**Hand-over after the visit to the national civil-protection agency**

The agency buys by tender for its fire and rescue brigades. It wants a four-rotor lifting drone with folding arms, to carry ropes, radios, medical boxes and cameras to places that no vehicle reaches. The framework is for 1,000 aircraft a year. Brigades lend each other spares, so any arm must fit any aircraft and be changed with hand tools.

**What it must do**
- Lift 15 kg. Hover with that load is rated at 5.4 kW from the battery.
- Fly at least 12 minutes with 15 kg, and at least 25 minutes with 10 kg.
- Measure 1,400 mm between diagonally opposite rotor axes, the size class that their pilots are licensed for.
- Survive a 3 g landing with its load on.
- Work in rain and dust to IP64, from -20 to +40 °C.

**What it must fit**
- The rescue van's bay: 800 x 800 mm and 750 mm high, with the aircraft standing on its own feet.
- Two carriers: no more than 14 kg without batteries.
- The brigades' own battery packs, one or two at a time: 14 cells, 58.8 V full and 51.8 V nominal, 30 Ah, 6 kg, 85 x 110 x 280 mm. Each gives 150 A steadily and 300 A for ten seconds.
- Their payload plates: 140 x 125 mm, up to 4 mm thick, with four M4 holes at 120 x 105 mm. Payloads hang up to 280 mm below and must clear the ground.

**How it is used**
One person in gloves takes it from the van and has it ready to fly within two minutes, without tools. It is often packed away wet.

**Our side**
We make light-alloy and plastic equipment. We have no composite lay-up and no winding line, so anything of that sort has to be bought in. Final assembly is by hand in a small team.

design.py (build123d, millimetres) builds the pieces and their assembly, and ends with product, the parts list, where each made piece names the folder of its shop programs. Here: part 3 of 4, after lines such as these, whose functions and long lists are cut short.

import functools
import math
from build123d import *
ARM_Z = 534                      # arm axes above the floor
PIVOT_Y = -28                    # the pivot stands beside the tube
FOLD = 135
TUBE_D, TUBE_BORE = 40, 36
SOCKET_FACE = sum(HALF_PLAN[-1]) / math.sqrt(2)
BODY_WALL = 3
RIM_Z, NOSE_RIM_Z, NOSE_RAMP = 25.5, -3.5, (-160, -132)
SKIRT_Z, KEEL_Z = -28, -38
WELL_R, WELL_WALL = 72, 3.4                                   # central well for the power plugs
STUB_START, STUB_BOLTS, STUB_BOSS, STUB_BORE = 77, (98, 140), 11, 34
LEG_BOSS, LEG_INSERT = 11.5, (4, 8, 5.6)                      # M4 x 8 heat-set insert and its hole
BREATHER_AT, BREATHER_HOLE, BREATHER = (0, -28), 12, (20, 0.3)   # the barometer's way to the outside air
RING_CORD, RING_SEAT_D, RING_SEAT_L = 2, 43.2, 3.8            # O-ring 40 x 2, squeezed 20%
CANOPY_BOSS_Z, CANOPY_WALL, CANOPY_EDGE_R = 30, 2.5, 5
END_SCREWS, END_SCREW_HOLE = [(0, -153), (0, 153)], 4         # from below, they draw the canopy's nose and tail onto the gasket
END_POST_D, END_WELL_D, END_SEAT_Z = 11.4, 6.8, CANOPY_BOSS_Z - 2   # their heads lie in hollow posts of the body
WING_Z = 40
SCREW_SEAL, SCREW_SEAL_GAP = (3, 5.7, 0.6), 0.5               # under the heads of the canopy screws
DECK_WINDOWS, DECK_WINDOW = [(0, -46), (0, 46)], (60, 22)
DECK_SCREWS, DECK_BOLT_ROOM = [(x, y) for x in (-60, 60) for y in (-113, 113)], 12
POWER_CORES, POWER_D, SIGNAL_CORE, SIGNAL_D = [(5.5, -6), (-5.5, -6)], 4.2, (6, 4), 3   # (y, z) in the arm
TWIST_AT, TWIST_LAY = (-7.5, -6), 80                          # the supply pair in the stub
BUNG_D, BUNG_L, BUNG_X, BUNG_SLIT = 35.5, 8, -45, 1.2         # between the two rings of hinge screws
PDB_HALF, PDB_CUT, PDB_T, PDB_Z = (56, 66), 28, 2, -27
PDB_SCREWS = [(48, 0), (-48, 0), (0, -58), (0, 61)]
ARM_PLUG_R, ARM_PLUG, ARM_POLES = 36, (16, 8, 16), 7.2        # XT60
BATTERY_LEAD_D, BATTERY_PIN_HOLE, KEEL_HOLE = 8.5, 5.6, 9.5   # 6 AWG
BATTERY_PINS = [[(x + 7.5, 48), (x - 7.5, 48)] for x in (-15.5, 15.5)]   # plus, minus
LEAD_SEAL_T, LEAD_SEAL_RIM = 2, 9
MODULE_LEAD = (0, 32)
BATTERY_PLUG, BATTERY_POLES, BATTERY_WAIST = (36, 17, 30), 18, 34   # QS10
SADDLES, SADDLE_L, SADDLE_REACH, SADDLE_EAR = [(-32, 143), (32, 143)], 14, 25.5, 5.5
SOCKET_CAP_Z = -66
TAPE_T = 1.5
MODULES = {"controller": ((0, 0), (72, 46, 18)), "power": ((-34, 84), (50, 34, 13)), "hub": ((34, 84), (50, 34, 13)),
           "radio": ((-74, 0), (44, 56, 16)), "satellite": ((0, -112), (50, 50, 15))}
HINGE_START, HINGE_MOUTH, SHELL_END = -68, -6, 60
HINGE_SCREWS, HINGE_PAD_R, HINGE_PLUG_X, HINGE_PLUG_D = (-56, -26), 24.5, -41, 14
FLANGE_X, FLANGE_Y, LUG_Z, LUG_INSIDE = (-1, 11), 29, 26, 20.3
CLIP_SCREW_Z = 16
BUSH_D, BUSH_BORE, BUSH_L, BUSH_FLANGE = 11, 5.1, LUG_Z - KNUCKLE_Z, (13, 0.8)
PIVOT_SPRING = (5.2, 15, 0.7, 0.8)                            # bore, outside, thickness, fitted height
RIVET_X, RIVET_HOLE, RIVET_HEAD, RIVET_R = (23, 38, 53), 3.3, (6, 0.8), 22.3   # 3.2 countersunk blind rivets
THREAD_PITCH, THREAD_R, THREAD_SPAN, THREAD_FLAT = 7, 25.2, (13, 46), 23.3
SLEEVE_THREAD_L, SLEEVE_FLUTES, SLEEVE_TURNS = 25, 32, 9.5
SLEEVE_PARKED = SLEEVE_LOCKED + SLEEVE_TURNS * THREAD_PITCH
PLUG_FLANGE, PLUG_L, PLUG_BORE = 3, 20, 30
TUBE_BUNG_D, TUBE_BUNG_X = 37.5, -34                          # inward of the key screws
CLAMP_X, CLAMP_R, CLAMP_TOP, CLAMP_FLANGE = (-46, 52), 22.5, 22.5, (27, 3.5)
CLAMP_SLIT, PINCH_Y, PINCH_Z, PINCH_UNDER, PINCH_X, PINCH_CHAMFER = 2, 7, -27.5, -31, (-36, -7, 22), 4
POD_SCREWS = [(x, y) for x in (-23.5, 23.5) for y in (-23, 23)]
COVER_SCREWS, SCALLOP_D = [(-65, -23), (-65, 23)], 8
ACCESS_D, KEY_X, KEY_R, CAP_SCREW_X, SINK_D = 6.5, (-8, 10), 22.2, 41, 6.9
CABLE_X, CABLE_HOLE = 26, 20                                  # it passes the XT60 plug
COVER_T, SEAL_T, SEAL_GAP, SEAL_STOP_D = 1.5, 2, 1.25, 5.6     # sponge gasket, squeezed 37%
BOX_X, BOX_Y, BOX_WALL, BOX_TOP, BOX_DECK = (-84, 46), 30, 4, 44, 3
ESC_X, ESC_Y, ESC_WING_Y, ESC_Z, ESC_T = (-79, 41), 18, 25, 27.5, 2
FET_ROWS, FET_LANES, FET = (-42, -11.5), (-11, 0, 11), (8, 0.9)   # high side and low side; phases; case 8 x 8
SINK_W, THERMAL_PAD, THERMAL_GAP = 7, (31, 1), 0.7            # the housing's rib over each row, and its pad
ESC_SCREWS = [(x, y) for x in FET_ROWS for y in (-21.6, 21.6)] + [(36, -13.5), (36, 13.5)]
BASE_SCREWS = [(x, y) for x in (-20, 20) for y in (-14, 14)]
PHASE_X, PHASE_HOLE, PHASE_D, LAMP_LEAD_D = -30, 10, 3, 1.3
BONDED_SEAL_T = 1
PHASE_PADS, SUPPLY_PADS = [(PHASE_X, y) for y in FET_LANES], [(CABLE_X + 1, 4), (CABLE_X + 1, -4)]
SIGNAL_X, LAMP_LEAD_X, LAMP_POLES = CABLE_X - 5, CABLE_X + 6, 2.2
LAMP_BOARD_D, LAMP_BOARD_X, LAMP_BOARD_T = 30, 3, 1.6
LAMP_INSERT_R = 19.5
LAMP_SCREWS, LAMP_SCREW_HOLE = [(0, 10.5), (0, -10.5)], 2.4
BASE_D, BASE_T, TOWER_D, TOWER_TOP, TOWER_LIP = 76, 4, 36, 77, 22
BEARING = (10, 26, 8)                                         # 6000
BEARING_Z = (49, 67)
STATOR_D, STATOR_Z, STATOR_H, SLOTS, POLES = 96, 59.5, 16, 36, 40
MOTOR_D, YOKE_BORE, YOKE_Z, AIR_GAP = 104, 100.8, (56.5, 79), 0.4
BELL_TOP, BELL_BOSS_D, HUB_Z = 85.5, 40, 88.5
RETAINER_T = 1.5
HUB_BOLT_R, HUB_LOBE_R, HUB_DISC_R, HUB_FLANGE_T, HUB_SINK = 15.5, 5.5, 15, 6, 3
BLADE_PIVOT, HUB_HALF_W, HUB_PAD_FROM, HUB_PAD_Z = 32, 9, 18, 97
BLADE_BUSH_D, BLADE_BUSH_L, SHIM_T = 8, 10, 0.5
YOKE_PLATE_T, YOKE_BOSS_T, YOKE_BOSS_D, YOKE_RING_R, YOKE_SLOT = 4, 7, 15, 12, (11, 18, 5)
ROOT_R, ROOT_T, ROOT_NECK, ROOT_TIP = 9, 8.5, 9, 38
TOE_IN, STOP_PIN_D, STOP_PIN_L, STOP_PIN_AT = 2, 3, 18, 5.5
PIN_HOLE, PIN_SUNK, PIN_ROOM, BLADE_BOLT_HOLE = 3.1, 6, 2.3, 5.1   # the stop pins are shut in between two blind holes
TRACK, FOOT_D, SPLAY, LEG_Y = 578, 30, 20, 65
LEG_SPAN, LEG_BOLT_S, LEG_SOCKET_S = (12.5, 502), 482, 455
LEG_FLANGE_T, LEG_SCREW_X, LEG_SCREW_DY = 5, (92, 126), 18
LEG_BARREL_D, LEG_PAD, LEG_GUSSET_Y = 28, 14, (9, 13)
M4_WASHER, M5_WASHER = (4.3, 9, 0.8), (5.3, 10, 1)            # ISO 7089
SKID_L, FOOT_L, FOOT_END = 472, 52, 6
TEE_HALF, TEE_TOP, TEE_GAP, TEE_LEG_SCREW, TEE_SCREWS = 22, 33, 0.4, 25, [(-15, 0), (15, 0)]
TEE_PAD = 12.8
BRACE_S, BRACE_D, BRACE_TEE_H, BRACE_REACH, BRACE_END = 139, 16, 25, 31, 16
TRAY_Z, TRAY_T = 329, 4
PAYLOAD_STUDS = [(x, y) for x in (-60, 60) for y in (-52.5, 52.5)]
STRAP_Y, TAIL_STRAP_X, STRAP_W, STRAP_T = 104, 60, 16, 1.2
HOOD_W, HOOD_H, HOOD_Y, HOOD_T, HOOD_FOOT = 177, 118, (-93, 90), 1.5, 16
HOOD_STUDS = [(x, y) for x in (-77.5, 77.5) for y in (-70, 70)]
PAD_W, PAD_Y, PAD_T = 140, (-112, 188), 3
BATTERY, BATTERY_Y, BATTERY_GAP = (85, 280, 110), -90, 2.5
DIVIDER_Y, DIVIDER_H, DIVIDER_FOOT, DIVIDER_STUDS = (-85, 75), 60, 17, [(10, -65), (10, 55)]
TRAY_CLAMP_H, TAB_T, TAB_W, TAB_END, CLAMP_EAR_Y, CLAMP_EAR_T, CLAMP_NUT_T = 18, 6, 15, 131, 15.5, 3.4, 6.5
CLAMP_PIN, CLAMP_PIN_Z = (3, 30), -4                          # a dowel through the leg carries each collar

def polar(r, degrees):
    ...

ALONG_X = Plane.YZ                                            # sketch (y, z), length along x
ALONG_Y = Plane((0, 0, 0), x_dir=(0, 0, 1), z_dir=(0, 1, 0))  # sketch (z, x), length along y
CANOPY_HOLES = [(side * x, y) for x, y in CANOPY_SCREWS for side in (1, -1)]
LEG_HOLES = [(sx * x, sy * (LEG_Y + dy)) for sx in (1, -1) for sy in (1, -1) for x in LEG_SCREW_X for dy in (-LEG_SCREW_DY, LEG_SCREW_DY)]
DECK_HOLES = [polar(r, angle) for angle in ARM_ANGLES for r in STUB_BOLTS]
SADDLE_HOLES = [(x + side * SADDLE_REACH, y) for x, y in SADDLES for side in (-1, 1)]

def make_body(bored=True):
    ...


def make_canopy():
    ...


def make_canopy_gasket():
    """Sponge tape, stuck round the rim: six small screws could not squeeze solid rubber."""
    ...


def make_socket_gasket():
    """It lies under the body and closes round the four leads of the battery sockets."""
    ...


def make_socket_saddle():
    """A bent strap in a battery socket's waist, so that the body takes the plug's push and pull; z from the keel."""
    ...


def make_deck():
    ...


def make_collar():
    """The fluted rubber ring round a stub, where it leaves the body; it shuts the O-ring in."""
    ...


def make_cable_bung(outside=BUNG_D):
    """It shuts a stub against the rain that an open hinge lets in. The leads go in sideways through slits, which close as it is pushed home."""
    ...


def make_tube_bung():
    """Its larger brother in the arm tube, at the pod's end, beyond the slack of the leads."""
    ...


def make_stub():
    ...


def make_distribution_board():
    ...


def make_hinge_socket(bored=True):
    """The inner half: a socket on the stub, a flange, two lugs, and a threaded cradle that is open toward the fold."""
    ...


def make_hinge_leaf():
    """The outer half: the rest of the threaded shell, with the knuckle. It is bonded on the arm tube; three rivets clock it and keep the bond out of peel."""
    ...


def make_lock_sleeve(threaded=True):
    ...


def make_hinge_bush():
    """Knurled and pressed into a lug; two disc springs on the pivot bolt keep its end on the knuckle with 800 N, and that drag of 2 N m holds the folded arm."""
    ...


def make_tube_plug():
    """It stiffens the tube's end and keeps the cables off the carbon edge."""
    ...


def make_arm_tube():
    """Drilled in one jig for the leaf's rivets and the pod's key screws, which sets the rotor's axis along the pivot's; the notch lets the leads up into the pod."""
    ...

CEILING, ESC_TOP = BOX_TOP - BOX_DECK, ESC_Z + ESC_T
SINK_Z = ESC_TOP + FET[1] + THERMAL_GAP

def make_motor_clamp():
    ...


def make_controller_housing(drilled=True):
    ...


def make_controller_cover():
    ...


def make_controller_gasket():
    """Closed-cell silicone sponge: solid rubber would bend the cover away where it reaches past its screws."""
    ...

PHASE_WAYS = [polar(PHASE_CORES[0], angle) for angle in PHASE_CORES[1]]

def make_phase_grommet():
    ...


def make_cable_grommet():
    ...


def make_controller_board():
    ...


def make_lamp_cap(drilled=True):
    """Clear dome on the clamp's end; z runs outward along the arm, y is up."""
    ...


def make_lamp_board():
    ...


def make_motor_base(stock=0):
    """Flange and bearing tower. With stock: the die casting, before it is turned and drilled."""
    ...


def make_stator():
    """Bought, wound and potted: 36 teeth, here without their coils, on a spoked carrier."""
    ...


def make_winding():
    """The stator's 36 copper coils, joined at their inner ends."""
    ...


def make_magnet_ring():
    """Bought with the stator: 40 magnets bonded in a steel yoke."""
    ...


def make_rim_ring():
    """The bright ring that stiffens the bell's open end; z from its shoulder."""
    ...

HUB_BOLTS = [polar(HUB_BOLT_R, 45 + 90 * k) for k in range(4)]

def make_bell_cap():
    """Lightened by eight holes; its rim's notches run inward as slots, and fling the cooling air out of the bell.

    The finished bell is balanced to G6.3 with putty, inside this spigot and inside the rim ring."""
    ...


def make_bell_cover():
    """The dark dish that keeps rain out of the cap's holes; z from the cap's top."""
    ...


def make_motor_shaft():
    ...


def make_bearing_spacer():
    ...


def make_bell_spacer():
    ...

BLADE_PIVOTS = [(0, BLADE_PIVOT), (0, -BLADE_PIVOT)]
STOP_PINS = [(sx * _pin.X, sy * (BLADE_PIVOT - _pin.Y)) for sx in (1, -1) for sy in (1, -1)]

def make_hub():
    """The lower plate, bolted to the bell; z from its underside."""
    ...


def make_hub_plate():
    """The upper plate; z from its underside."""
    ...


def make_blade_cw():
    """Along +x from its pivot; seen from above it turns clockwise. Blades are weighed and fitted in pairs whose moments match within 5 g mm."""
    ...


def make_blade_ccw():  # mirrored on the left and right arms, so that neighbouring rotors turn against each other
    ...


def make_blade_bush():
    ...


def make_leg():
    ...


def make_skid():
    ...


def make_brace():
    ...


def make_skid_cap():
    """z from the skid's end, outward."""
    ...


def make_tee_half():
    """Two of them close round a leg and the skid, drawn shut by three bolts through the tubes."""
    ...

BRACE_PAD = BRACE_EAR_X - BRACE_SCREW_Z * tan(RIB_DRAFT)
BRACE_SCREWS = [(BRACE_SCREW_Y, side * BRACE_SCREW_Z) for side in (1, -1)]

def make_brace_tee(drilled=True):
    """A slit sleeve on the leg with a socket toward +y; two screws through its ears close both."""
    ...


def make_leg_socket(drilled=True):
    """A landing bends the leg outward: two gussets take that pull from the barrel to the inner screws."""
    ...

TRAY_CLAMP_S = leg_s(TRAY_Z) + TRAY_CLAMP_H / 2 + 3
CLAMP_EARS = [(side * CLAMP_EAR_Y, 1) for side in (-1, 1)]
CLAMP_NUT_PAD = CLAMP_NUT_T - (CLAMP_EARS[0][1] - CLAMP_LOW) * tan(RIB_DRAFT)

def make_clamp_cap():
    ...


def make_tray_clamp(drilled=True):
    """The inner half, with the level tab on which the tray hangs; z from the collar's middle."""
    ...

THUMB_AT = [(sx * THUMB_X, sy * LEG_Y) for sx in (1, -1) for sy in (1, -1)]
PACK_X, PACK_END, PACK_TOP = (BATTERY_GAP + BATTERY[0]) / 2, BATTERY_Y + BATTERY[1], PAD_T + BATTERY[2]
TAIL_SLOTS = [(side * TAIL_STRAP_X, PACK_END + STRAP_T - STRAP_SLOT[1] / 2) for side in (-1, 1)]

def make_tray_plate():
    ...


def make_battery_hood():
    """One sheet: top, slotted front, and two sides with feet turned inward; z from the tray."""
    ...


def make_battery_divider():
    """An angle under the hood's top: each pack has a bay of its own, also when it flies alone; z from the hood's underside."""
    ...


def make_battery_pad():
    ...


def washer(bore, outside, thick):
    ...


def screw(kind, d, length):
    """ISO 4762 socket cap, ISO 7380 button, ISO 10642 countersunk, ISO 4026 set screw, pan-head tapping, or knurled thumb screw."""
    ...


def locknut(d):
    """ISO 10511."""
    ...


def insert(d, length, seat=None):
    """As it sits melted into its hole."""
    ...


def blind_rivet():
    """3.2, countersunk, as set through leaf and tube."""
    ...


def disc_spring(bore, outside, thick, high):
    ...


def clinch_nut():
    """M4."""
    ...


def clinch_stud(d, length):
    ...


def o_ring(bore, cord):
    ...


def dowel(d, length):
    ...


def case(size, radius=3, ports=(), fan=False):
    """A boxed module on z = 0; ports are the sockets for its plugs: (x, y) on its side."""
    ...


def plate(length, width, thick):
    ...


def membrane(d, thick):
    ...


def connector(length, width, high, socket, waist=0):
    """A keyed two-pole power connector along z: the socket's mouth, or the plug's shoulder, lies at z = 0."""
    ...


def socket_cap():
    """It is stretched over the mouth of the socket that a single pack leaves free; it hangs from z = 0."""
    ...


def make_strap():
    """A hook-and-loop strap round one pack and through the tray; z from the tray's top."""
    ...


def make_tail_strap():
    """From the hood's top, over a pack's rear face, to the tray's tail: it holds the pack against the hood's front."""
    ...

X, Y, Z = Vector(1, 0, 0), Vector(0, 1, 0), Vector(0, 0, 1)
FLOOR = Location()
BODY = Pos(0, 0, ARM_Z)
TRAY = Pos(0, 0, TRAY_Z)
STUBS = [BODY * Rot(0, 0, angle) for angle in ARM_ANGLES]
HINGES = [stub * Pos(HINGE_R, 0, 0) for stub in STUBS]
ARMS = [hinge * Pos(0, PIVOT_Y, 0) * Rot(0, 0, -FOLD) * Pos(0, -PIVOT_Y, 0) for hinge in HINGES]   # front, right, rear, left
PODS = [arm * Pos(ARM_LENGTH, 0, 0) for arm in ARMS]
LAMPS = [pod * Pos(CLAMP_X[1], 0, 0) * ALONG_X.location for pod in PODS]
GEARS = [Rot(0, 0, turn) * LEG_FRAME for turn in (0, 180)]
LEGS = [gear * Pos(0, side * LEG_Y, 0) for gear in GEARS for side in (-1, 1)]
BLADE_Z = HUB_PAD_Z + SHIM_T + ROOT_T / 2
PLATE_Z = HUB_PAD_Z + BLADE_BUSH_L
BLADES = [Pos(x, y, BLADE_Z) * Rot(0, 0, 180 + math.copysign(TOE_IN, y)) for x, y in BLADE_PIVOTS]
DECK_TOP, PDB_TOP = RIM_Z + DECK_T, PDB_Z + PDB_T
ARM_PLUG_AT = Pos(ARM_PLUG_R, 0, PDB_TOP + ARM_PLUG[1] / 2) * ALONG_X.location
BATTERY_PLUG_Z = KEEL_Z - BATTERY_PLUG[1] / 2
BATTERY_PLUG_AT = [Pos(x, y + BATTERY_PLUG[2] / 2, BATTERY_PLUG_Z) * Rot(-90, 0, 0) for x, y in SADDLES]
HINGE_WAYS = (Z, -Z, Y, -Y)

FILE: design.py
PORTS = {"controller": [(-12, 23), (12, 23), (0, -23), (-24, -23)], "power": [(8, -17), (20, -17), (-14, -17)], "hub": [(x, -17) for x in (-18, -6, 6, 18)] + [(25, 0)],
         "radio": [(0, -28), (0, 28)], "satellite": [(0, 25)]}


def facing(at, way):
    """A fastener at this point with its head, or a nut with its crown, toward way."""
    return Plane(at, z_dir=way).location


def spots(points, z, way=Z):
    return [facing((x, y, z), way) for x, y in points]


def each(frames, places, part):
    """A copy at each place in each frame."""
    return [part.moved(frame * place) for frame in frames for place in (places if isinstance(places, list) else [places])]


def module(name):
    centre, size = MODULES[name]
    return case(size, 24 if name == "satellite" else 3, PORTS[name], fan=name == "radio").moved(BODY * Pos(*centre, DECK_TOP + TAPE_T))


def point(frame, at):
    return [round(v, 3) for v in (frame * Pos(*at)).position]


def way(frame, direction):
    return [round(v, 5) for v in (frame * Pos(*direction)).position - frame.position]


def of(piece, unit=0, per=1):
    """The names of a piece's copies in one arm, pod or leg."""
    return [f"{piece}-{unit * per + i + 1}" for i in range(per)]


def put(names, frame=FLOOR, direction=Z, travel=40):
    return {"put": names, "from": way(frame, direction), "travel": travel}


def blades_of(k):
    return of("Blade CCW" if k % 2 else "Blade CW", k // 2, 2)


# ================================================================ order of assembly
def stub_steps(k):
    at = HINGES[k]
    screws = of("Hinge screw", k, 8)
    return [{"group": f"stub {k + 1}", "steps": [
        {"put": of("Stub", k)}, put(of("Hinge socket", k), at, X, 70),
        *[put(screws[2 * i:2 * i + 2], at, side, 15) for i, side in enumerate(HINGE_WAYS)],
        put(of("Clip screw", k, 2), at, Y, 15), put(of("Collar", k), at, -X, 110), put(of("Stub ring", k), at, -X, 100)]},
        put([f"@stub {k + 1}"], at, X, 100)]


def gear_steps(side):
    at, legs = GEARS[side], (2 * side, 2 * side + 1)
    steps = [{"put": of("Brace", side)}, put(of("Brace tee", legs[0]), at, -Y, 30), put(of("Brace tee", legs[1]), at, Y, 30), put(of("Leg", side, 2), at, Z, 150),
             put(of("Brace screw", side, 4), at, X, 25), put(of("Brace nut", side, 4), at, -X, 15), put(of("Leg socket", side, 2), at, Z, 60),
             put(of("Leg bolt", side, 2), at, X, 40), put(of("Leg nut", side, 2), at, -X, 20), put(of("Collar pin", legs[0]), at, -Y, 30), put(of("Collar pin", legs[1]), at, Y, 30)]
    halves = of("Tee half", side, 4)
    steps += [put(halves[1::2], at, -X, 20), put(of("Skid", side), at, X, 30), put(halves[::2], at, X, 20), put(of("Tee bolt", side, 6), at, X, 35), put(of("Tee nut", side, 6), at, -X, 15),
              put(of("Skid cap", 2 * side), at, -Y, 55), put(of("Skid cap", 2 * side + 1), at, Y, 55),
              put(of("Tray clamp", side, 2), at, -X, 20), put(of("Clamp cap", side, 2), at, X, 20), put(of("Collar screw", side, 4), at, X, 20), put(of("Collar nut", side, 4), at, -X, 15)]
    return [{"group": f"gear {side + 1}", "steps": steps}, put([f"@gear {side + 1}"], FLOOR, -Z, 30), put(of("Leg washer", side, 8), FLOOR, -Z, 15), put(of("Leg screw", side, 8), FLOOR, -Z, 15)]


def arm_steps(k):
    n, pod, keys = k + 1, PODS[k], of("Key screw", k, 4)
    rings = [[outer, inner] for outer, inner in zip(of("Bearing outer ring", k, 2), of("Bearing inner ring", k, 2))]
    return [
        {"group": f"bell {n}", "steps": [{"put": of("Bell cap", k)}, put(of("Motor shaft", k), pod, Z, 45), put(of("Bell spacer", k), pod, -Z, 35), put(of("Magnet ring", k), pod, -Z, 40), put(of("Rim ring", k), pod, -Z, 15), put(of("Bell cover", k), pod, Z, 30)]},
        {"group": f"lamp {n}", "steps": [{"put": of("Lamp cap", k)}, put(of("Lamp cap insert", 2 * k), pod, Y, 8), put(of("Lamp cap insert", 2 * k + 1), pod, -Y, 8),
                                         put(of("Lamp board", k), pod, -X, 25), put(of("Lamp board screw", k, 2), pod, -X, 30)]},
        {"group": f"pod {n}", "steps": [
            {"put": of("Motor base", k)}, put(rings[1], pod, -Z, 35), put(of("Bearing spacer", k), pod, -Z, 30), put(rings[0], pod, -Z, 20), put(of("Stator", k) + of("Winding", k), pod, Z, 30),
            put([f"@bell {n}"], pod, Z, 40), put(of("Shaft retainer", k), pod, -Z, 15), put(of("Shaft screw", k), pod, -Z, 20), put(of("Preload washer", k), pod, -Z, 15),
            put(of("Controller housing", k), pod, -Z, 20), put(of("Base seal", k, 4), pod, -Z, 35), put(of("Base screw", k, 4), pod, -Z, 35), put(of("Phase grommet", k), pod, -Z, 35),
            put(of("Thermal pad", k, 2), pod, -Z, 20), {"group": f"controller {n}", "steps": [{"put": of("Controller board", k)}, put(of("Power transistor", k, 6), pod, Z, 10)]},
            put([f"@controller {n}"], pod, -Z, 20), put(of("Controller board screw", k, 6), pod, -Z, 20), put(of("Controller gasket", k), pod, -Z, 15),
            {"group": f"cover {n}", "steps": [{"put": of("Controller cover", k)}, put(of("Cable grommet", k), pod, Z, 10)]}, put([f"@cover {n}"], pod, -Z, 15), put(of("Cover screw", k, 2), pod, -Z, 15),
            put(of("Motor clamp", k), pod, -Z, 15), put(of("Clamp screw", k, 4), pod, -Z, 60)]},
        {"group": f"arm {n}", "steps": [
            {"put": of("Arm tube", k)}, put(of("Tube plug", k), pod, -X, 30), put(of("Hinge leaf", k), pod, -Y, 30), put(of("Leaf rivet", k, 3), pod, -Y, 15), put(of("Lock sleeve", k), pod, X, 330),
            put(of("Tube bung", k), pod, X, 80),  # the pod's leads already run through it
            put([f"@pod {n}"], pod, X, 130), put(keys[:2], pod, Y, 10), put(keys[2:], pod, -Y, 10), put(of("Pinch screw", k, 3), pod, Y, 20), put([f"@lamp {n}"], pod, X, 25),
            put(of("Lamp cap screw", 2 * k), pod, Y, 12), put(of("Lamp cap screw", 2 * k + 1), pod, -Y, 12)]},
        put([f"@arm {n}"], pod, Y, 60), put(of("Hinge bush", 2 * k), pod, Z, 12), put(of("Hinge bush", 2 * k + 1), pod, -Z, 12), put(of("Pivot bolt", k), pod, Z, 70),
        *(put([spring], pod, -Z, 15) for spring in of("Pivot spring", k, 2)), put(of("Pivot nut", k), pod, -Z, 15),
        # the arm's leads come with their plugs on and are drawn through the stub; then the bung is slipped over them and pushed in
        put(of("Cable bung", k), HINGES[k], X, 115), {"put": of("Arm plug", k), "path": [way(STUBS[k], X * 9), [0, 0, 70]]}]


def propeller_steps(k):
    shims = of("Blade shim", k, 4)
    return [put(of("Hub", k)), put(of("Hub screw", k, 4)), put(of("Stop pin", k, 4)), put(of("Blade bush", k, 2)), put(shims[:2]),
            put(blades_of(k)), put(shims[2:]), put(of("Blade spring washer", k, 2)), put(of("Hub plate", k)), put(of("Blade bolt", k, 2))]

def order():
    boxes = ["Flight controller-1", "Power module-1", "CAN hub-1", "Radio-1", "Satellite receiver-1"]
    steps = [{"put": ["Body-1"]}, put(of("Canopy insert", 0, 4) + of("Deck insert", 0, 4)), put(of("Board insert", 0, 4), travel=70), put(of("Leg insert", 0, 16) + of("Saddle insert", 0, 4), direction=-Z),
             put(["Breather-1"], travel=70), put(["Socket gasket-1"], direction=-Z, travel=15),
             {"group": "distribution", "steps": [{"put": ["Distribution board-1"]}, put(of("Arm socket", 0, 4))]}, put(["@distribution"], travel=90), put(of("Board screw", 0, 4), travel=70),
             put(of("Battery socket", 0, 2), direction=-Z), put(of("Socket saddle", 0, 2), direction=-Z), put(of("Saddle screw", 0, 4), direction=-Z)]
    steps += [step for k in range(4) for step in stub_steps(k)]
    steps += [put(of("Stub bolt washer", 0, 8)), put(of("Stub bolt", 0, 8), travel=70), put(of("Stub washer", 0, 8), direction=-Z), put(of("Stub nut", 0, 8), direction=-Z), *gear_steps(0), *gear_steps(1)]
    steps += [step for k in range(4) for step in arm_steps(k)]
    steps += [put(["Deck-1"]), put(of("Deck screw", 0, 4)), put(of("Mounting pad", 0, 5)), put(boxes),
              put(["Canopy gasket-1"], travel=60), {"group": "canopy", "steps": [{"put": ["Canopy-1"]}, put(of("Canopy insert", 2, 2), direction=-Z)]}, put(["@canopy"], travel=80),
              put(of("Screw seal", 0, 4)), put(of("Canopy front screw", 0, 2) + of("Canopy rear screw", 0, 2)),
              put(of("Screw seal", 2, 2), direction=-Z, travel=90), put(of("Canopy end screw", 0, 2), direction=-Z, travel=100)]
    steps += [{"group": "divider", "steps": [{"put": ["Battery divider-1"]}, put(of("Divider stud", 0, 2), direction=-Z, travel=12)]},
              {"group": "hood", "steps": [{"put": ["Battery hood-1"]}, put(of("Hood stud", 0, 4), travel=15), put(["@divider"], direction=-Z, travel=125), put(of("Divider nut", 0, 2))]},
              {"group": "tray", "steps": [{"put": ["Tray plate-1"]}, put(of("Tray nut", 0, 4), direction=-Z), put(of("Payload stud", 0, 4)), put(["Battery pad-1"]), put(["@hood"]), put(of("Hood nut", 0, 4), direction=-Z)]},
              put(["@tray"], direction=-Z, travel=130)]
    steps += [{"put": of("Thumb screw", i), "path": [[0, 0, 15], [-math.copysign(30, x), 0, 0]]} for i, (x, y) in enumerate(THUMB_AT)]
    steps += [step for k in range(4) for step in propeller_steps(k)]
    return steps + [put(of("Battery", 0, 2), direction=Y, travel=300), *({"put": [strap], "in_place": "tied"} for strap in of("Battery strap", 0, 2) + of("Tail strap", 0, 2)),
                    put(of("Battery plug", 0, 2), direction=Y), put(["Socket cap-1"], direction=Y, travel=80)]


# ================================================================ bodies, joins, joints
ARM_PIECES = {"Arm tube": 1, "Hinge leaf": 1, "Leaf rivet": 3, "Tube plug": 1, "Tube bung": 1, "Motor clamp": 1, "Key screw": 4, "Pinch screw": 3, "Clamp screw": 4, "Cover screw": 2, "Controller cover": 1, "Controller gasket": 1, "Controller housing": 1,
              "Controller board": 1, "Power transistor": 6, "Controller board screw": 6, "Thermal pad": 2, "Lamp cap": 1, "Lamp cap insert": 2, "Lamp cap screw": 2, "Lamp board": 1, "Lamp board screw": 2, "Motor base": 1, "Base seal": 4, "Base screw": 4,
              "Stator": 1, "Winding": 1, "Bearing outer ring": 2, "Preload washer": 1, "Phase grommet": 1, "Cable grommet": 1}
ROTOR_PIECES = {"Bell cap": 1, "Bell cover": 1, "Magnet ring": 1, "Rim ring": 1, "Motor shaft": 1, "Bearing inner ring": 2, "Bearing spacer": 1, "Bell spacer": 1, "Shaft retainer": 1, "Shaft screw": 1, "Hub": 1, "Hub screw": 4,
                "Stop pin": 4, "Hub plate": 1, "Blade bush": 2, "Blade shim": 4, "Blade spring washer": 2, "Blade bolt": 2}
SIDES = ("front", "right", "rear", "left")
BLADE_SWING = 180 + 2 * TOE_IN
SLEEVE_ANGLE = -360 * SLEEVE_TURNS


def bodies():
    result = {"frame": ["Body-1"]}
    for k, side in enumerate(SIDES):
        result[f"{side} arm"] = [name for piece, per in ARM_PIECES.items() for name in of(piece, k, per)]
        result[f"{side} sleeve"] = of("Lock sleeve", k)
        result[f"{side} rotor"] = [name for piece, per in ROTOR_PIECES.items() for name in of(piece, k, per)]
        result.update({f"{side} blade {i + 1}": [name] for i, name in enumerate(blades_of(k))})
    return result


def joins():
    def all_to(names, other, how):
        return [[name, other, how] for name in names]
    result = all_to(of("Canopy insert", 0, 4) + of("Deck insert", 0, 4) + of("Board insert", 0, 4) + of("Saddle insert", 0, 4) + of("Leg insert", 0, 16), "Body-1", "press")
    result += all_to(of("Canopy insert", 2, 2), "Canopy-1", "press")
    result += all_to(["Canopy gasket-1", "Socket gasket-1", "Breather-1"], "Body-1", "glue") + [["Battery pad-1", "Tray plate-1", "glue"]]
    result += all_to(of("Arm socket", 0, 4), "Distribution board-1", "solder") + all_to(of("Mounting pad", 0, 5), "Deck-1", "glue")
    result += [[box, pad, "glue"] for box, pad in zip(("Flight controller-1", "Power module-1", "CAN hub-1", "Radio-1", "Satellite receiver-1"), of("Mounting pad", 0, 5))]
    result += all_to(of("Tray nut", 0, 4) + of("Payload stud", 0, 4), "Tray plate-1", "press") + all_to(of("Hood stud", 0, 4), "Battery hood-1", "press") + all_to(of("Divider stud", 0, 2), "Battery divider-1", "press")
    for n in (1, 2):
        result += [[f"Battery plug-{n}", f"Battery socket-{n}", "press"], *all_to([f"Battery strap-{n}", f"Tail strap-{n}"], f"Battery-{n}", "tie")] + all_to(of("Skid cap", n - 1, 2), f"Skid-{n}", "press")
        result += all_to(of("Brace tee", n - 1, 2), f"Brace-{n}", "clamp")
    for k in range(4):
        n = k + 1
        pairs = [("Arm plug", "Arm socket", "press"), ("Collar", "Stub", "press"), ("Cable bung", "Stub", "press"), ("Tube bung", "Arm tube", "press"), ("Phase grommet", "Controller housing", "press"), ("Cable grommet", "Controller cover", "press"),
                 ("Hinge leaf", "Arm tube", "glue"), ("Tube plug", "Arm tube", "glue"), ("Motor clamp", "Arm tube", "clamp"),
                 ("Stator", "Motor base", "glue"), ("Magnet ring", "Bell cap", "glue"), ("Rim ring", "Magnet ring", "glue"), ("Bell cover", "Bell cap", "glue"), ("Motor shaft", "Bell cap", "press"),
                 ("Brace tee", "Leg", "clamp"), ("Tray clamp", "Leg", "clamp"), ("Clamp cap", "Leg", "clamp")]
        result += [[f"{a}-{n}", f"{b}-{n}", how] for a, b, how in pairs]
        result += all_to(of("Hinge bush", k, 2), f"Hinge socket-{n}", "press") + all_to(of("Bearing outer ring", k, 2)[1:], f"Motor base-{n}", "glue") + all_to(of("Leaf rivet", k, 3), f"Arm tube-{n}", "stake")
        result += all_to(of("Bearing inner ring", k, 2), f"Motor shaft-{n}", "press") + all_to(of("Lamp cap insert", k, 2), f"Lamp cap-{n}", "press")
        result += all_to(of("Power transistor", k, 6), f"Controller board-{n}", "solder") + all_to(of("Thermal pad", k, 2), f"Controller housing-{n}", "glue")
    return result


def joints():
    result = []
    for k, side in enumerate(SIDES):
        opened = {f"{side} fold": FOLD}
        result += [
            {"name": f"{side} fold", "type": "hinge", "on": "frame", "moves": f"{side} arm", "at": point(HINGES[k], (0, PIVOT_Y, 0)), "axis": [0, 0, 1], "range": [0, FOLD],
             "holds_by": [f"Hinge bush-{2 * k + 1}", f"Hinge leaf-{k + 1}"]},
            # the sleeve slides along the tube, and is a screw only for its last four and a half turns; its cone ends the travel
            {"name": f"{side} lock", "type": "screw", "on": f"{side} arm", "moves": f"{side} sleeve", "at": point(ARMS[k], (SLEEVE_PARKED, 0, 0)), "axis": way(ARMS[k], X), "pitch": THREAD_PITCH,
             "range": [SLEEVE_ANGLE, 0], "after": opened, "comes_out": True},
            {"name": f"{side} spin", "type": "hinge", "on": f"{side} arm", "moves": f"{side} rotor", "at": point(PODS[k], (0, 0, STATOR_Z)), "axis": [0, 0, 1], "after": opened}]
        for i, (x, y) in enumerate(BLADE_PIVOTS):
            result.append({"name": f"{side} blade {i + 1}", "type": "hinge", "on": f"{side} rotor", "moves": f"{side} blade {i + 1}", "at": point(PODS[k], (x, y, BLADE_Z)), "axis": [0, 0, -1 if y > 0 else 1],
                           "range": [0, BLADE_SWING], "after": opened, "holds_by": [of("Blade shim", k, 4)[2 + i], blades_of(k)[i]]})
    return result


def stops():
    result = []
    for k, side in enumerate(SIDES):
        n, pins = k + 1, of("Stop pin", k, 4)
        result += [{"joint": f"{side} fold", "at": 0, "between": [f"Hinge leaf-{n}", f"Hinge socket-{n}"]}, {"joint": f"{side} fold", "at": FOLD, "between": [f"Arm tube-{n}", f"Hinge socket-{n}"]},
                   {"joint": f"{side} lock", "at": SLEEVE_ANGLE, "between": [f"Lock sleeve-{n}", f"Hinge socket-{n}"]}]
        for i, blade in enumerate(blades_of(k)):
            result += [{"joint": f"{side} blade {i + 1}", "at": 0, "between": [blade, pins[2 + i]]}, {"joint": f"{side} blade {i + 1}", "at": BLADE_SWING, "between": [blade, pins[i]]}]
    return result


def show():
    def spin(turns):
        return {f"{side} spin": 360 * turns * (1 if k % 2 else -1) for k, side in enumerate(SIDES)}
    return [{"move": {f"{side} fold": FOLD for side in SIDES}, "seconds": 1.6}, {"move": {f"{side} lock": SLEEVE_ANGLE for side in SIDES}, "seconds": 1},
            {"move": {f"{side} blade {i}": BLADE_SWING / 2 for side in SIDES for i in (1, 2)}, "seconds": 1}, {"light": True, "seconds": 0.3}, {"move": spin(5), "seconds": 2.6, "steady": True}]


# ================================================================ harness
def lead(d, colour, *through):
    return {"d": d, "finish": f"{colour} rubber", "through": [[body, point(frame, at), way(frame, Vector(direction).normalized())] for body, frame, at, direction in through]}


def port(name, index, inward=False):
    """The end of a cable in one of a module's sockets."""
    (cx, cy), (length, width, high) = MODULES[name]
    x, y = PORTS[name][index]
    out = X * math.copysign(1, x) if abs(x) == length / 2 else Y * math.copysign(1, y)
    return "frame", BODY, Vector(cx + x, cy + y, DECK_TOP + TAPE_T + high / 2) - out * 2, -out if inward else out


def twisted(k, start):
    """One core of the supply pair, past the stub's bolts: twisted, the pair's field doesn't reach the compass."""
    r, (y, z) = POWER_D / 2 + 0.1, TWIST_AT
    return [("frame", STUBS[k], (STUB_START + n * TWIST_LAY / 4, y + dy, z + dz), (TWIST_LAY / math.tau, -dz, dy)) for n in range(9) for dy, dz in [polar(r, start + 90 * n)]]


def arm_run(k, y, z):
    """Through the bung, round the open hinge, and down the arm tube into the controller; a straight arm stores the 60 mm of slack as a wave in its tubes."""
    arm = f"{SIDES[k]} arm"
    return [("frame", HINGES[k], (BUNG_X, y, z), X), ("frame", HINGES[k], (BUNG_X + BUNG_L, y, z), X), ("frame", HINGES[k], (HINGE_MOUTH, y, z), X),
            (arm, ARMS[k], (-PLUG_FLANGE, y, z), X), (arm, ARMS[k], (PLUG_L + 10, y, z), X), (arm, PODS[k], (0, y, z), X)]


def cables():
    result = []
    for k, side in enumerate(SIDES):
        arm, pod = f"{side} arm", PODS[k]
        plug_end, plug_z = ARM_PLUG_R + ARM_PLUG[2], PDB_TOP + ARM_PLUG[1] / 2
        for s, core, (x, y) in zip((1, -1), POWER_CORES, SUPPLY_PADS):  # 12 AWG plus and minus, sleeved black
            result.append(lead(POWER_D, "black", ("frame", STUBS[k], (plug_end, ARM_POLES / 2 * s, plug_z), X), *twisted(k, 90 - 90 * s), *arm_run(k, *core),
                               (arm, pod, (x, y, CLAMP_TOP - 4), Z), (arm, pod, (x, y, ESC_Z), Z)))
        hub = port("hub", k)
        drop = (18 - 12 * (3 - k), DECK_WINDOWS[1][1], DECK_TOP - 2)
        result.append(lead(SIGNAL_D, "black", hub, ("frame", BODY, drop, -Z), *(("frame", STUBS[k], (r, *SIGNAL_CORE), X) for r in (WELL_R - 12, STUB_START)),
                           *arm_run(k, *SIGNAL_CORE), (arm, pod, (SIGNAL_X, 0, CLAMP_TOP - 2), Z), (arm, pod, (SIGNAL_X, 0, ESC_Z), Z)))
        for (x, y), pad in zip(PHASE_WAYS, PHASE_PADS):  # three phases
            through = [(arm, pod, (PHASE_X + x, y, z), Z) for z in (CEILING - 1, BOX_TOP + BASE_T)]
            result.append(lead(PHASE_D, "black", (arm, pod, (*pad, ESC_TOP), Z), *through, (arm, pod, (PHASE_X + x - 2, y, STATOR_Z - 2.4), Z)))
        for s, colour in ((1, "red"), (-1, "black")):
            y = z = LAMP_POLES / 2 * s
            result.append(lead(LAMP_LEAD_D, colour, (arm, pod, (LAMP_LEAD_X, y, ESC_Z), -Z), (arm, pod, (LAMP_LEAD_X, y, 16), -Z), (arm, pod, (CLAMP_X[1] - 4, 0, z), X), (arm, pod, (CLAMP_X[1] + LAMP_BOARD_X - LAMP_BOARD_T, 0, z), X)))
    bend, depth, pack_z = 3 * BATTERY_LEAD_D, BATTERY_PLUG[2], TRAY_Z + 80 - ARM_Z
    loop = (BATTERY_PLUG_Z - pack_z) / 2
    for (sx, sy), pins in zip(SADDLES, BATTERY_PINS):
        for s, colour, (x, y) in zip((1, -1), ("red", "black"), pins):  # 6 AWG: from the board to the socket, and from the pack to its plug
            pole = sx + s * BATTERY_POLES / 2
            tail = [((x, y, PDB_Z), -Z), ((x, y, KEEL_Z - LEAD_SEAL_T), -Z), ((x, y + bend, KEEL_Z - LEAD_SEAL_T - bend), Y), ((pole, sy - depth / 2, BATTERY_PLUG_Z), Y)]
            pack = [((pole, PACK_END, pack_z), Y), ((pole, PACK_END + loop, pack_z + loop), Z), ((pole, sy + 1.5 * depth, BATTERY_PLUG_Z), -Y)]
            result += [lead(BATTERY_LEAD_D, colour, *(("frame", BODY, *at) for at in run)) for run in (tail, pack)]
    result.append(lead(1.5, "black", *(("frame", BODY, (0, SADDLES[0][1], z), -Z) for z in (KEEL_Z, SOCKET_CAP_Z))))  # the cap's lanyard
    for s, colour in ((1, "red"), (-1, "black")):
        x, y = MODULE_LEAD
        body, frame, end, inward = port("power", 0, True)
        result.append(lead(2, colour, ("frame", BODY, (x + 2 * s, y, PDB_TOP), Z), ("frame", BODY, (end.X + 2 + 2 * s, DECK_WINDOWS[1][1], DECK_TOP - 4), Z), (body, frame, end + X * 2 * s, inward)))
    result += [lead(2.5, "white", port("power", 1), port("controller", 0, True)), lead(2.5, "white", port("power", 2), port("radio", 1, True)),
               lead(2.5, "white", port("controller", 1), ("frame", BODY, (50, 42, DECK_TOP + 10), X), ("frame", BODY, (76, 66, DECK_TOP + 10), Y), port("hub", 4, True)),
               lead(2.5, "white", port("controller", 2), port("satellite", 0, True)), lead(2.5, "white", port("controller", 3), ("frame", BODY, (-49, -50, DECK_TOP + 10), -X), port("radio", 0, True))]
    return result


NYLON, BLACK_ANODISED, BRIGHT = "PA6-GF30", "#202022 anodised", "aluminium"
MOULDED_BLACK = "#232325 plastic"


def made(folder, material, finish, **more):
    return {"folder": folder, "material": material, "finish": finish, **more}


def bought(name, finish="stainless steel", **more):
    return {"bought": name, "finish": finish, **more}


def unit(name, finish, material, grams, **more):
    return {"bought": name, "finish": finish, "material": material, "grams": grams, **more}


if __name__ == "__main__":
    DOWN, UP = Rot(180, 0, 0), Location()
    along_x, along_y = ALONG_X.location, ALONG_Y.location
    inner_ring, outer_ring = 15.1, 15.7
    brace_frames = [leg * Pos(0, 0, BRACE_S) * Rot(0, 0, 180 * (i % 2)) for i, leg in enumerate(LEGS)]
    brace_spots = [(0, side * (LEG_Y - y), BRACE_S + z) for side in (-1, 1) for y, z in BRACE_SCREWS]
    leg_holes = sorted(LEG_HOLES, key=lambda at: at[0] < 0)
    bush_under, spring_h = -LUG_Z - BUSH_FLANGE[1], PIVOT_SPRING[3]
    assembly = Compound(children=[
        BODY * make_body(),  # Body-1
        BODY * make_canopy(),  # Canopy-1
        BODY * make_canopy_gasket(),  # Canopy gasket-1
        *each([BODY], spots(CANOPY_HOLES, CANOPY_BOSS_Z) + spots(END_SCREWS, CANOPY_BOSS_Z, -Z), insert(3, 5)),  # Canopy insert
        *each([BODY], spots(CANOPY_HOLES[:2], CANOPY_BOSS_Z + 2) + spots(CANOPY_HOLES[2:], WING_Z + 0.5) + spots(END_SCREWS, END_SEAT_Z, -Z), washer(*SCREW_SEAL)),  # Screw seal
        *each([BODY], spots(CANOPY_HOLES[:2], CANOPY_BOSS_Z + 2 + SCREW_SEAL_GAP), screw("button", 3, 8)),  # Canopy front screw
        *each([BODY], spots(CANOPY_HOLES[2:], WING_Z + 0.5 + SCREW_SEAL_GAP), screw("button", 3, 16)),  # Canopy rear screw
        *each([BODY], spots(END_SCREWS, END_SEAT_Z - SCREW_SEAL_GAP, -Z), screw("button", 3, 8)),  # Canopy end screw
        BODY * Pos(0, 0, PDB_Z) * make_distribution_board(),  # Distribution board-1
        *each([BODY], spots(PDB_SCREWS, PDB_Z), insert(3, 5)),  # Board insert
        *each([BODY], spots(PDB_SCREWS, PDB_TOP), screw("cap", 3, 8)),  # Board screw
        *each(STUBS, ARM_PLUG_AT, connector(*ARM_PLUG, socket=True)),  # Arm socket
        *each(STUBS, ARM_PLUG_AT, connector(*ARM_PLUG, socket=False)),  # Arm plug
        *each([BODY], BATTERY_PLUG_AT, connector(*BATTERY_PLUG, socket=True, waist=BATTERY_WAIST)),  # Battery socket
        *each([BODY], BATTERY_PLUG_AT, connector(*BATTERY_PLUG, socket=False, waist=BATTERY_WAIST)),  # Battery plug
        *each([BODY], [Pos(*at, KEEL_Z) for at in SADDLES], make_socket_saddle()),  # Socket saddle
        *each([BODY], spots(SADDLE_HOLES, KEEL_Z, -Z), insert(3, 5)),  # Saddle insert
        *each([BODY], spots(SADDLE_HOLES, KEEL_Z - HOOD_T, -Z), screw("button", 3, 6)),  # Saddle screw
        BODY * Pos(0, SADDLES[0][1], SOCKET_CAP_Z) * socket_cap(),  # Socket cap-1
        BODY * Pos(0, 0, KEEL_Z - LEAD_SEAL_T) * make_socket_gasket(),  # Socket gasket-1
        BODY * Pos(*BREATHER_AT, KEEL_Z + BODY_WALL) * membrane(*BREATHER),  # Breather-1
        BODY * Pos(0, 0, RIM_Z) * make_deck(),  # Deck-1
        *each([BODY], spots(DECK_SCREWS, RIM_Z), insert(3, 5)),  # Deck insert
        *each([BODY], spots(DECK_SCREWS, DECK_TOP), screw("button", 3, 6)),  # Deck screw
        *each([BODY], [Pos(*centre, DECK_TOP) for centre, _ in MODULES.values()], plate(32, 32, TAPE_T)),  # Mounting pad
        module("controller"),  # Flight controller-1
        module("power"),  # Power module-1
        module("hub"),  # CAN hub-1
        module("radio"),  # Radio-1
        module("satellite"),  # Satellite receiver-1
        *each([BODY], spots(DECK_HOLES, RIM_Z), washer(*M5_WASHER)),  # Stub bolt washer
        *each([BODY], spots(DECK_HOLES, RIM_Z + M5_WASHER[2]), screw("cap", 5, 65)),  # Stub bolt
        *each([BODY], spots(DECK_HOLES, -RIM_Z, -Z), washer(5.1, 10, BONDED_SEAL_T)),  # Stub washer
        *each([BODY], spots(DECK_HOLES, -RIM_Z - BONDED_SEAL_T, -Z), locknut(5)),  # Stub nut
        *each(STUBS, Pos(STUB_START, 0, 0), make_stub()),  # Stub
        *each(HINGES, Pos(BUNG_X, 0, 0) * along_x, make_cable_bung()),  # Cable bung
        *each(STUBS, Pos(SOCKET_FACE - RING_SEAT_L + RING_CORD / 2 + 0.1, 0, 0) * along_x, o_ring(TUBE_D, RING_CORD)),  # Stub ring
        *each(STUBS, Pos(SOCKET_FACE, 0, 0) * along_x, make_collar()),  # Collar
        *each(HINGES, UP, make_hinge_socket()),  # Hinge socket
        *each(HINGES, [facing(X * x + side * HINGE_PAD_R, side) for side in HINGE_WAYS for x in HINGE_SCREWS], screw("button", 3, 8)),  # Hinge screw
        *each(HINGES, [facing((sum(FLANGE_X) / 2, FLANGE_Y, side * CLIP_SCREW_Z), Y) for side in (1, -1)], screw("tapping", 2.9, 9.5)),  # Clip screw
        *each(HINGES, [facing((0, PIVOT_Y, side * LUG_Z), Z * side) for side in (1, -1)], make_hinge_bush()),  # Hinge bush
        *each(HINGES, Pos(0, PIVOT_Y, LUG_Z + BUSH_FLANGE[1]), screw("cap", 5, 65)),  # Pivot bolt
        *each(HINGES, [Pos(0, PIVOT_Y, bush_under) * DOWN, Pos(0, PIVOT_Y, bush_under - 2 * spring_h)], disc_spring(*PIVOT_SPRING)),  # Pivot spring
        *each(HINGES, Pos(0, PIVOT_Y, bush_under - 2 * spring_h) * DOWN, locknut(5)),  # Pivot nut
        *each(ARMS, UP, make_hinge_leaf()),  # Hinge leaf
        *each(ARMS, UP, make_arm_tube()),  # Arm tube
        *each(ARMS, [facing((x, -RIVET_R, 0), -Y) for x in RIVET_X], blind_rivet()),  # Leaf rivet
        *each(ARMS, along_x, make_tube_plug()),  # Tube plug
        *each(PODS, Pos(TUBE_BUNG_X, 0, 0) * along_x, make_tube_bung()),  # Tube bung
        *each(ARMS, Pos(SLEEVE_PARKED, 0, 0) * Rot(-SLEEVE_ANGLE, 0, 0) * along_x, make_lock_sleeve()),  # Lock sleeve
        *each(PODS, UP, make_motor_clamp()),  # Motor clamp
        *each(PODS, [facing((x, side * KEY_R, 0), Y * side) for side in (1, -1) for x in KEY_X], screw("set", 4, 4)),  # Key screw
        *each(PODS, [facing((x, PINCH_Y, PINCH_Z), Y) for x in PINCH_X], screw("cap", 3, 14)),  # Pinch screw
        *each(PODS, spots(POD_SCREWS, CLAMP_TOP - CLAMP_FLANGE[1], -Z), screw("cap", 3, 12)),  # Clamp screw
        *each(PODS, spots(COVER_SCREWS, CLAMP_TOP, -Z), screw("button", 3, 8)),  # Cover screw
        *each(PODS, Pos(0, 0, CLAMP_TOP), make_controller_cover()),  # Controller cover
        *each(PODS, Pos(0, 0, CLAMP_TOP + COVER_T), make_controller_gasket()),  # Controller gasket
        *each(PODS, UP, make_controller_housing()),  # Controller housing
        *each(PODS, Pos(PHASE_X, 0, CEILING) * DOWN, make_phase_grommet()),  # Phase grommet
        *each(PODS, Pos(CABLE_X, 0, CLAMP_TOP + COVER_T), make_cable_grommet()),  # Cable grommet
        *each(PODS, Pos(0, 0, ESC_Z), make_controller_board()),  # Controller board
        *each(PODS, spots(ESC_SCREWS, ESC_Z, -Z), screw("button", 2.5, 8)),  # Controller board screw
        *each(PODS, [Pos(x, y, ESC_TOP) for x in FET_ROWS for y in FET_LANES], plate(FET[0], *FET)),  # Power transistor
        *each(PODS, [Pos(x, 0, SINK_Z - THERMAL_PAD[1]) for x in FET_ROWS], plate(SINK_W, *THERMAL_PAD)),  # Thermal pad
        *each(LAMPS, UP, make_lamp_cap()),  # Lamp cap
        *each(PODS, [facing((CAP_SCREW_X, side * LAMP_INSERT_R, 0), Y * side) for side in (1, -1)], insert(3, 3)),  # Lamp cap insert
        *each(PODS, [facing((CAP_SCREW_X, side * (CLAMP_R - 0.05), 0), Y * side) for side in (1, -1)], screw("sunk", 3, 6)),  # Lamp cap screw
        *each(LAMPS, Pos(0, 0, LAMP_BOARD_X - LAMP_BOARD_T), make_lamp_board()),  # Lamp board
        *each(LAMPS, spots(LAMP_SCREWS, LAMP_BOARD_X - LAMP_BOARD_T, -Z), screw("tapping", 2.2, 6.5)),  # Lamp board screw
        *each(PODS, UP, make_motor_base()),  # Motor base
        *each(PODS, spots(BASE_SCREWS, CEILING, -Z), washer(4.1, 7, BONDED_SEAL_T)),  # Base seal
        *each(PODS, spots(BASE_SCREWS, CEILING - BONDED_SEAL_T, -Z), screw("button", 4, 10)),  # Base screw
        *each(PODS, UP, make_stator()),  # Stator
        *each(PODS, UP, make_winding()),  # Winding
        *each(PODS, [Pos(0, 0, z) for z in BEARING_Z], washer(outer_ring, *BEARING[1:])),  # Bearing outer ring
        *each(PODS, [Pos(0, 0, z) for z in BEARING_Z], washer(BEARING[0], inner_ring, BEARING[2])),  # Bearing inner ring
        *each(PODS, Pos(0, 0, BEARING_Z[0] - 0.6), washer(21, 25.6, 0.6)),  # Preload washer
        *each(PODS, Pos(0, 0, BEARING_Z[0] + BEARING[2]), make_bearing_spacer()),  # Bearing spacer
        *each(PODS, Pos(0, 0, BEARING_Z[1] + BEARING[2]), make_bell_spacer()),  # Bell spacer
        *each(PODS, UP, make_motor_shaft()),  # Motor shaft
        *each(PODS, Pos(0, 0, BEARING_Z[0] - RETAINER_T), washer(4.3, 14, RETAINER_T)),  # Shaft retainer
        *each(PODS, Pos(0, 0, BEARING_Z[0] - RETAINER_T) * DOWN, screw("button", 4, 10)),  # Shaft screw
        *each(PODS, UP, make_bell_cap()),  # Bell cap
        *each(PODS, Pos(0, 0, BELL_TOP), make_bell_cover()),  # Bell cover
        *each(PODS, UP, make_magnet_ring()),  # Magnet ring
        *each(PODS, Pos(0, 0, YOKE_Z[0]), make_rim_ring()),  # Rim ring
        *each(PODS, Pos(0, 0, HUB_Z), make_hub()),  # Hub
        *each(PODS, spots(HUB_BOLTS, HUB_Z + HUB_FLANGE_T - HUB_SINK), screw("cap", 3, 10)),  # Hub screw
        *each(PODS, spots(STOP_PINS, HUB_PAD_Z - PIN_SUNK), dowel(STOP_PIN_D, STOP_PIN_L)),  # Stop pin
        *each(PODS, spots(BLADE_PIVOTS, HUB_PAD_Z), make_blade_bush()),  # Blade bush
        *each(PODS, spots(BLADE_PIVOTS, HUB_PAD_Z) + spots(BLADE_PIVOTS, BLADE_Z + ROOT_T / 2), washer(8.1, 16, SHIM_T)),  # Blade shim
        *each(PODS, spots(BLADE_PIVOTS, PLATE_Z - 0.5), washer(8.4, 16, 0.5)),  # Blade spring washer
        *each(PODS[::2], BLADES, make_blade_cw()),  # Blade CW
        *each(PODS[1::2], BLADES, make_blade_ccw()),  # Blade CCW
        *each(PODS, Pos(0, 0, PLATE_Z), make_hub_plate()),  # Hub plate
        *each(PODS, spots(BLADE_PIVOTS, PLATE_Z + YOKE_BOSS_T), screw("button", 5, 25)),  # Blade bolt
        *each([BODY], spots(leg_holes, KEEL_Z, -Z), insert(*LEG_INSERT)),  # Leg insert
        *each([BODY], spots(leg_holes, KEEL_Z - LEG_FLANGE_T, -Z), washer(*M4_WASHER)),  # Leg washer
        *each([BODY], spots(leg_holes, KEEL_Z - LEG_FLANGE_T - M4_WASHER[2], -Z), screw("cap", 4, 14)),  # Leg screw
        *each(LEGS, UP, make_leg_socket()),  # Leg socket
        *each(LEGS, facing((LEG_PAD, 0, LEG_BOLT_S), X), screw("cap", 4, 35)),  # Leg bolt
        *each(LEGS, facing((-LEG_PAD, 0, LEG_BOLT_S), -X), locknut(4)),  # Leg nut
        *each(LEGS, UP, make_leg()),  # Leg

        *each(GEARS, Pos(0, 0, BRACE_S) * Rot(90, 0, 0), make_brace()),  # Brace
        *each(brace_frames, UP, make_brace_tee()),  # Brace tee
        *each(GEARS, [facing(Vector(at) + X * BRACE_PAD, X) for at in brace_spots], screw("button", 3, 16)),  # Brace screw
        *each(GEARS, [facing(Vector(at) - X * BRACE_PAD, -X) for at in brace_spots], locknut(3)),  # Brace nut
        *each(GEARS, Rot(90, 0, 0), make_skid()),  # Skid
        *each(GEARS, [facing((0, side * SKID_L / 2, 0), Y * side) for side in (-1, 1)], make_skid_cap()),  # Skid cap
        *each(LEGS, [UP, Rot(0, 0, 180)], make_tee_half()),  # Tee half
        *each(LEGS, [facing((TEE_PAD, *at), X) for at in [(0, TEE_LEG_SCREW), *TEE_SCREWS]], screw("button", 3, 30)),  # Tee bolt
        *each(LEGS, [facing((-TEE_PAD, *at), -X) for at in [(0, TEE_LEG_SCREW), *TEE_SCREWS]], locknut(3)),  # Tee nut
        *each(LEGS, Pos(0, 0, TRAY_CLAMP_S), make_tray_clamp()),  # Tray clamp
        *each(LEGS, Pos(0, 0, TRAY_CLAMP_S), make_clamp_cap()),  # Clamp cap
        *each(LEGS, facing((0, -CLAMP_PIN[1] / 2, TRAY_CLAMP_S + CLAMP_PIN_Z), Y), dowel(*CLAMP_PIN)),  # Collar pin
        *each(LEGS, [facing((CLAMP_EAR_T, y, TRAY_CLAMP_S + z), X) for y, z in CLAMP_EARS], screw("cap", 3, 16)),  # Collar screw
        *each(LEGS, [facing((-CLAMP_NUT_PAD, y, TRAY_CLAMP_S + z), -X) for y, z in CLAMP_EARS], locknut(3)),  # Collar nut
        TRAY * Pos(0, 0, -TRAY_T) * make_tray_plate(),  # Tray plate-1
        *each([TRAY], spots(THUMB_AT, -TRAY_T, -Z), clinch_nut()),  # Tray nut
        *each([TRAY], spots(PAYLOAD_STUDS, 0, -Z), clinch_stud(4, 15)),  # Payload stud
        *each([TRAY], spots(THUMB_AT, TAB_T), screw("thumb", 4, 14)),  # Thumb screw
        TRAY * make_battery_hood(),  # Battery hood-1
        *each([TRAY], spots(HOOD_STUDS, HOOD_T, -Z), clinch_stud(3, 12)),  # Hood stud
        *each([TRAY], spots(HOOD_STUDS, -TRAY_T, -Z), locknut(3)),  # Hood nut
        TRAY * Pos(0, 0, HOOD_H - HOOD_T) * make_battery_divider(),  # Battery divider-1
        *each([TRAY], spots(DIVIDER_STUDS, HOOD_H - 2 * HOOD_T), clinch_stud(3, 8)),  # Divider stud
        *each([TRAY], spots(DIVIDER_STUDS, HOOD_H), locknut(3)),  # Divider nut
        TRAY * make_battery_pad(),  # Battery pad-1
        *each([TRAY], [Pos(side * PACK_X, BATTERY_Y + BATTERY[1] / 2, PAD_T) for side in (-1, 1)], case(BATTERY)),  # Battery
        *each([TRAY], [Pos(side * PACK_X, STRAP_Y, 0) for side in (-1, 1)], make_strap()),  # Battery strap
        *each([TRAY], [Pos(x, 0, 0) for x, _ in TAIL_SLOTS], make_tail_strap()),  # Tail strap
    ])

    STATOR = "frameless outrunner stator 96 x 16, 36 slots, 120 rpm/V, 14S, 2.8 N m rated, 5.2 N m peak, potted"
    product = {
        "name": "Folding-arm industrial quadcopter, 1,400 mm wheelbase",
        "yearly": 1000,
        "pieces": {
            "Body": made("body", NYLON, MOULDED_BLACK),
            "Canopy": made("canopy", "ASA", "#f0141c plastic"),
            "Socket gasket": made("socket_gasket", "rubber EPDM", "black rubber"),
            "Socket saddle": made("socket_saddle", "aluminium 5052-H32", BLACK_ANODISED),
            "Deck": made("deck", "phenolic laminate", "#1a1a1c plastic"),
            "Distribution board": made("distribution_board", "FR4", "green"),
            "Stub": made("stub", "aluminium 6061-T6", BLACK_ANODISED),
            "Collar": made("collar", "rubber EPDM", "black rubber"),
            "Cable bung": made("cable_bung", "rubber EPDM", "black rubber"),
            "Tube bung": made("tube_bung", "rubber EPDM", "black rubber"),
            "Hinge socket": made("hinge_socket", NYLON, MOULDED_BLACK),
            "Hinge leaf": made("hinge_leaf", NYLON, MOULDED_BLACK),
            "Hinge bush": made("hinge_bush", "brass C360", "brass"),
            "Tube plug": made("tube_plug", NYLON, MOULDED_BLACK),
            "Lock sleeve": made("lock_sleeve", NYLON, MOULDED_BLACK),
            "Motor clamp": made("motor_clamp", "aluminium 6063-T6", BRIGHT),
            "Controller housing": made("controller_housing", "aluminium A380", BRIGHT),
            "Controller cover": made("controller_cover", "aluminium 5052-H32", BRIGHT),
            "Controller gasket": made("controller_gasket", "foam", "black foam"),
            "Phase grommet": made("phase_grommet", "rubber EPDM", "black rubber"),
            "Cable grommet": made("cable_grommet", "rubber EPDM", "black rubber"),
            "Controller board": made("controller_board", "FR4", "green"),
            "Lamp cap": made("lamp_cap", "PC", "clear"),
            "Lamp board": made("lamp_board", "FR4", "white"),
            "Motor base": made("motor_base", "aluminium A380", BRIGHT),
            "Motor shaft": made("motor_shaft", "stainless steel 303", "stainless steel"),
            "Bearing spacer": made("bearing_spacer", "stainless steel 303", "stainless steel"),
            "Bell spacer": made("bell_spacer", "stainless steel 303", "stainless steel"),
            "Bell cap": made("bell_cap", "aluminium 6061-T6", BRIGHT),
            "Bell cover": made("bell_cover", NYLON, "#3a3a3c plastic"),
            "Rim ring": made("rim_ring", "aluminium 6061-T6", BRIGHT),
            "Hub": made("hub", "aluminium 6061-T6", BLACK_ANODISED),
            "Hub plate": made("hub_plate", "aluminium 6061-T6", BLACK_ANODISED),
            "Blade bush": made("blade_bush", "stainless steel 303", "stainless steel"),
            "Blade CW": made("blade_cw", NYLON, "#38383a plastic"),
            "Blade CCW": made("blade_ccw", NYLON, "#38383a plastic"),
            "Leg socket": made("leg_socket", NYLON, MOULDED_BLACK),
            "Leg": made("leg", "aluminium 6061-T6", BLACK_ANODISED),
            "Brace": made("brace", "aluminium 6061-T6", BLACK_ANODISED),
            "Brace tee": made("brace_tee", NYLON, MOULDED_BLACK),
            "Skid": made("skid", "aluminium 6061-T6", BLACK_ANODISED),
            "Skid cap": made("skid_cap", "rubber EPDM", "black rubber"),
            "Tee half": made("tee_half", NYLON, MOULDED_BLACK),
            "Tray clamp": made("tray_clamp", NYLON, MOULDED_BLACK),
            "Clamp cap": made("clamp_cap", NYLON, MOULDED_BLACK),
            "Tray plate": made("tray_plate", "aluminium 6061-T6", BLACK_ANODISED),
            "Battery hood": made("battery_hood", "aluminium 5052-H32", BLACK_ANODISED),
            "Battery divider": made("battery_divider", "aluminium 5052-H32", BLACK_ANODISED),
            "Battery pad": made("battery_pad", "rubber EPDM", "black rubber"),
            "Arm tube": unit("roll-wrapped 3K carbon fibre tube 40 x 36, cut to 399, drilled and notched by its maker", "#2c2c2e plastic", "carbon fibre", 146),
            "Leaf rivet": unit("countersunk blind rivet 3.2 x 8, stainless", "stainless steel", "stainless steel", 0.4, set=True),
            "Pivot spring": unit("disc spring 15 x 5.2 x 0.7, free height 1.1, 800 N at 0.8", "stainless steel", "stainless spring steel", 0.8),
            "Stator": unit(STATOR, "steel", "steel", 290),
            "Winding": unit(STATOR, "copper", "copper", 165),  # with 30 g of potting resin
            "Magnet ring": unit("frameless outrunner rotor 104 x 22.5, 40 NdFeB poles in a black steel yoke", "#222224 paint", "steel", 150),
            # the bearings are ordered as 2RS, with a rubber seal on both sides
            "Bearing outer ring": bought("BEARING 6000", "steel"),
            "Bearing inner ring": bought("BEARING 6000", "steel"),
            "Preload washer": unit("wave spring washer 21 x 25.6 for a 26 mm bearing, free height 2, 60 N at 0.6", "steel", "spring steel", 0.5),
            "Shaft retainer": unit("stainless washer 4.3 x 14 x 1.5", "stainless steel", "stainless steel", 1.6),
            "Blade shim": unit("PTFE shim washer 8.1 x 16 x 0.5", "black plastic", "PTFE", 0.2),
            "Blade spring washer": unit("wave spring washer 8.4 x 16 x 0.25, free height 1.3, 80 N at 0.5", "stainless steel", "stainless spring steel", 0.3),
            "Stop pin": bought("ISO2338 3x18", "blackened steel"),
            "Screw seal": unit("EPDM sealing washer 3 x 5.7 x 0.6", "black rubber", "rubber EPDM", 0.02),
            "Canopy gasket": unit("self-adhesive soft closed-cell EPDM foam tape 3 x 2, 25 kPa at 25%, 1,055 long", "black foam", "foam", 1),
            "Stub ring": bought("ORING 40x2", "black rubber"),
            "Stub washer": unit("bonded seal M5, 10 x 1, stainless with an NBR lip", "stainless steel", "stainless steel", 0.4),
            "Base seal": unit("bonded seal M4, 7 x 1, stainless with an NBR lip", "stainless steel", "stainless steel", 0.2),
            "Power transistor": unit("MOSFET FDMT800100DC, 100 V 162 A, 3 mOhm, top-cooled 8 x 8 case", "black plastic", "copper", 0.25),
            "Thermal pad": unit("self-adhesive insulating silicone thermal gap pad 31 x 7 x 1, 10 W/mK", "grey rubber", "silicone", 0.7),
            "Breather": unit("vent membrane 20 across, water- and dust-tight, on a self-adhesive polyester carrier", "white plastic", "PET", 0.1),
            "Flight controller": unit("flight controller 5 V 5 W, three IMUs, barometer, 8 PWM, 2 CAN", "#2a2d33 paint", "aluminium", 90),
            "Power module": unit("power module 6S-14S, fused, voltage sense, 5 V 3 A and 12 V 3 A out", "black plastic", "ABS", 45),
            "CAN hub": unit("CAN and PWM hub, 5 V, four drive ports", "black plastic", "ABS", 35),
            "Radio": unit("control and video radio 12 V 8 W with fan and internal antennas", "black plastic", "aluminium", 80),
            "Satellite receiver": unit("GNSS receiver with compass 5 V 0.5 W", "black plastic", "ABS", 45),
            "Mounting pad": unit("double-sided damping foam tape 32 x 32 x 1.5", "grey foam", "foam", 1),
            "Arm socket": unit("XT60PW-F right-angle board socket, 60 A", "yellow plastic", "PA6", 7),
            "Arm plug": unit("XT60 cable plug, 60 A", "yellow plastic", "PA6", 7),
            "Battery socket": unit("QS10 cable socket with shrouded contacts, 180 A, 300 A peak", "black plastic", "PA6", 40),
            "Battery plug": unit("QS10-S anti-spark cable plug, 180 A, 300 A peak", "black plastic", "PA6", 40),
            "Socket cap": unit("silicone sealing cap for a QS10 socket, on a lanyard", "black rubber", "silicone", 3),
            "Battery": unit("semi-solid lithium battery pack 14S 51.8 V 30 Ah, 5C, 10C for 10 s, with protection board, fuse and thermistor", "#141416 plastic", "lithium polymer", 6000),
            "Battery strap": unit("hook-and-loop battery strap 16 x 500", "black fabric", "fabric", 10),
            "Tail strap": unit("hook-and-loop battery strap 16 x 400", "black fabric", "fabric", 8),
            "Thumb screw": unit("knurled thumb screw M4 x 14 with a nylon locking patch", "stainless steel", "stainless steel", 6, threads=[{"male": True, "d": 4, "pitch": 0.7, "from": [0, 0, 0], "to": [0, 0, -14]}]),
            **{name: bought("INSERT M3x5", "brass") for name in ("Canopy insert", "Deck insert", "Board insert", "Saddle insert")},
            "Lamp cap insert": bought("INSERT M3x3", "brass"),
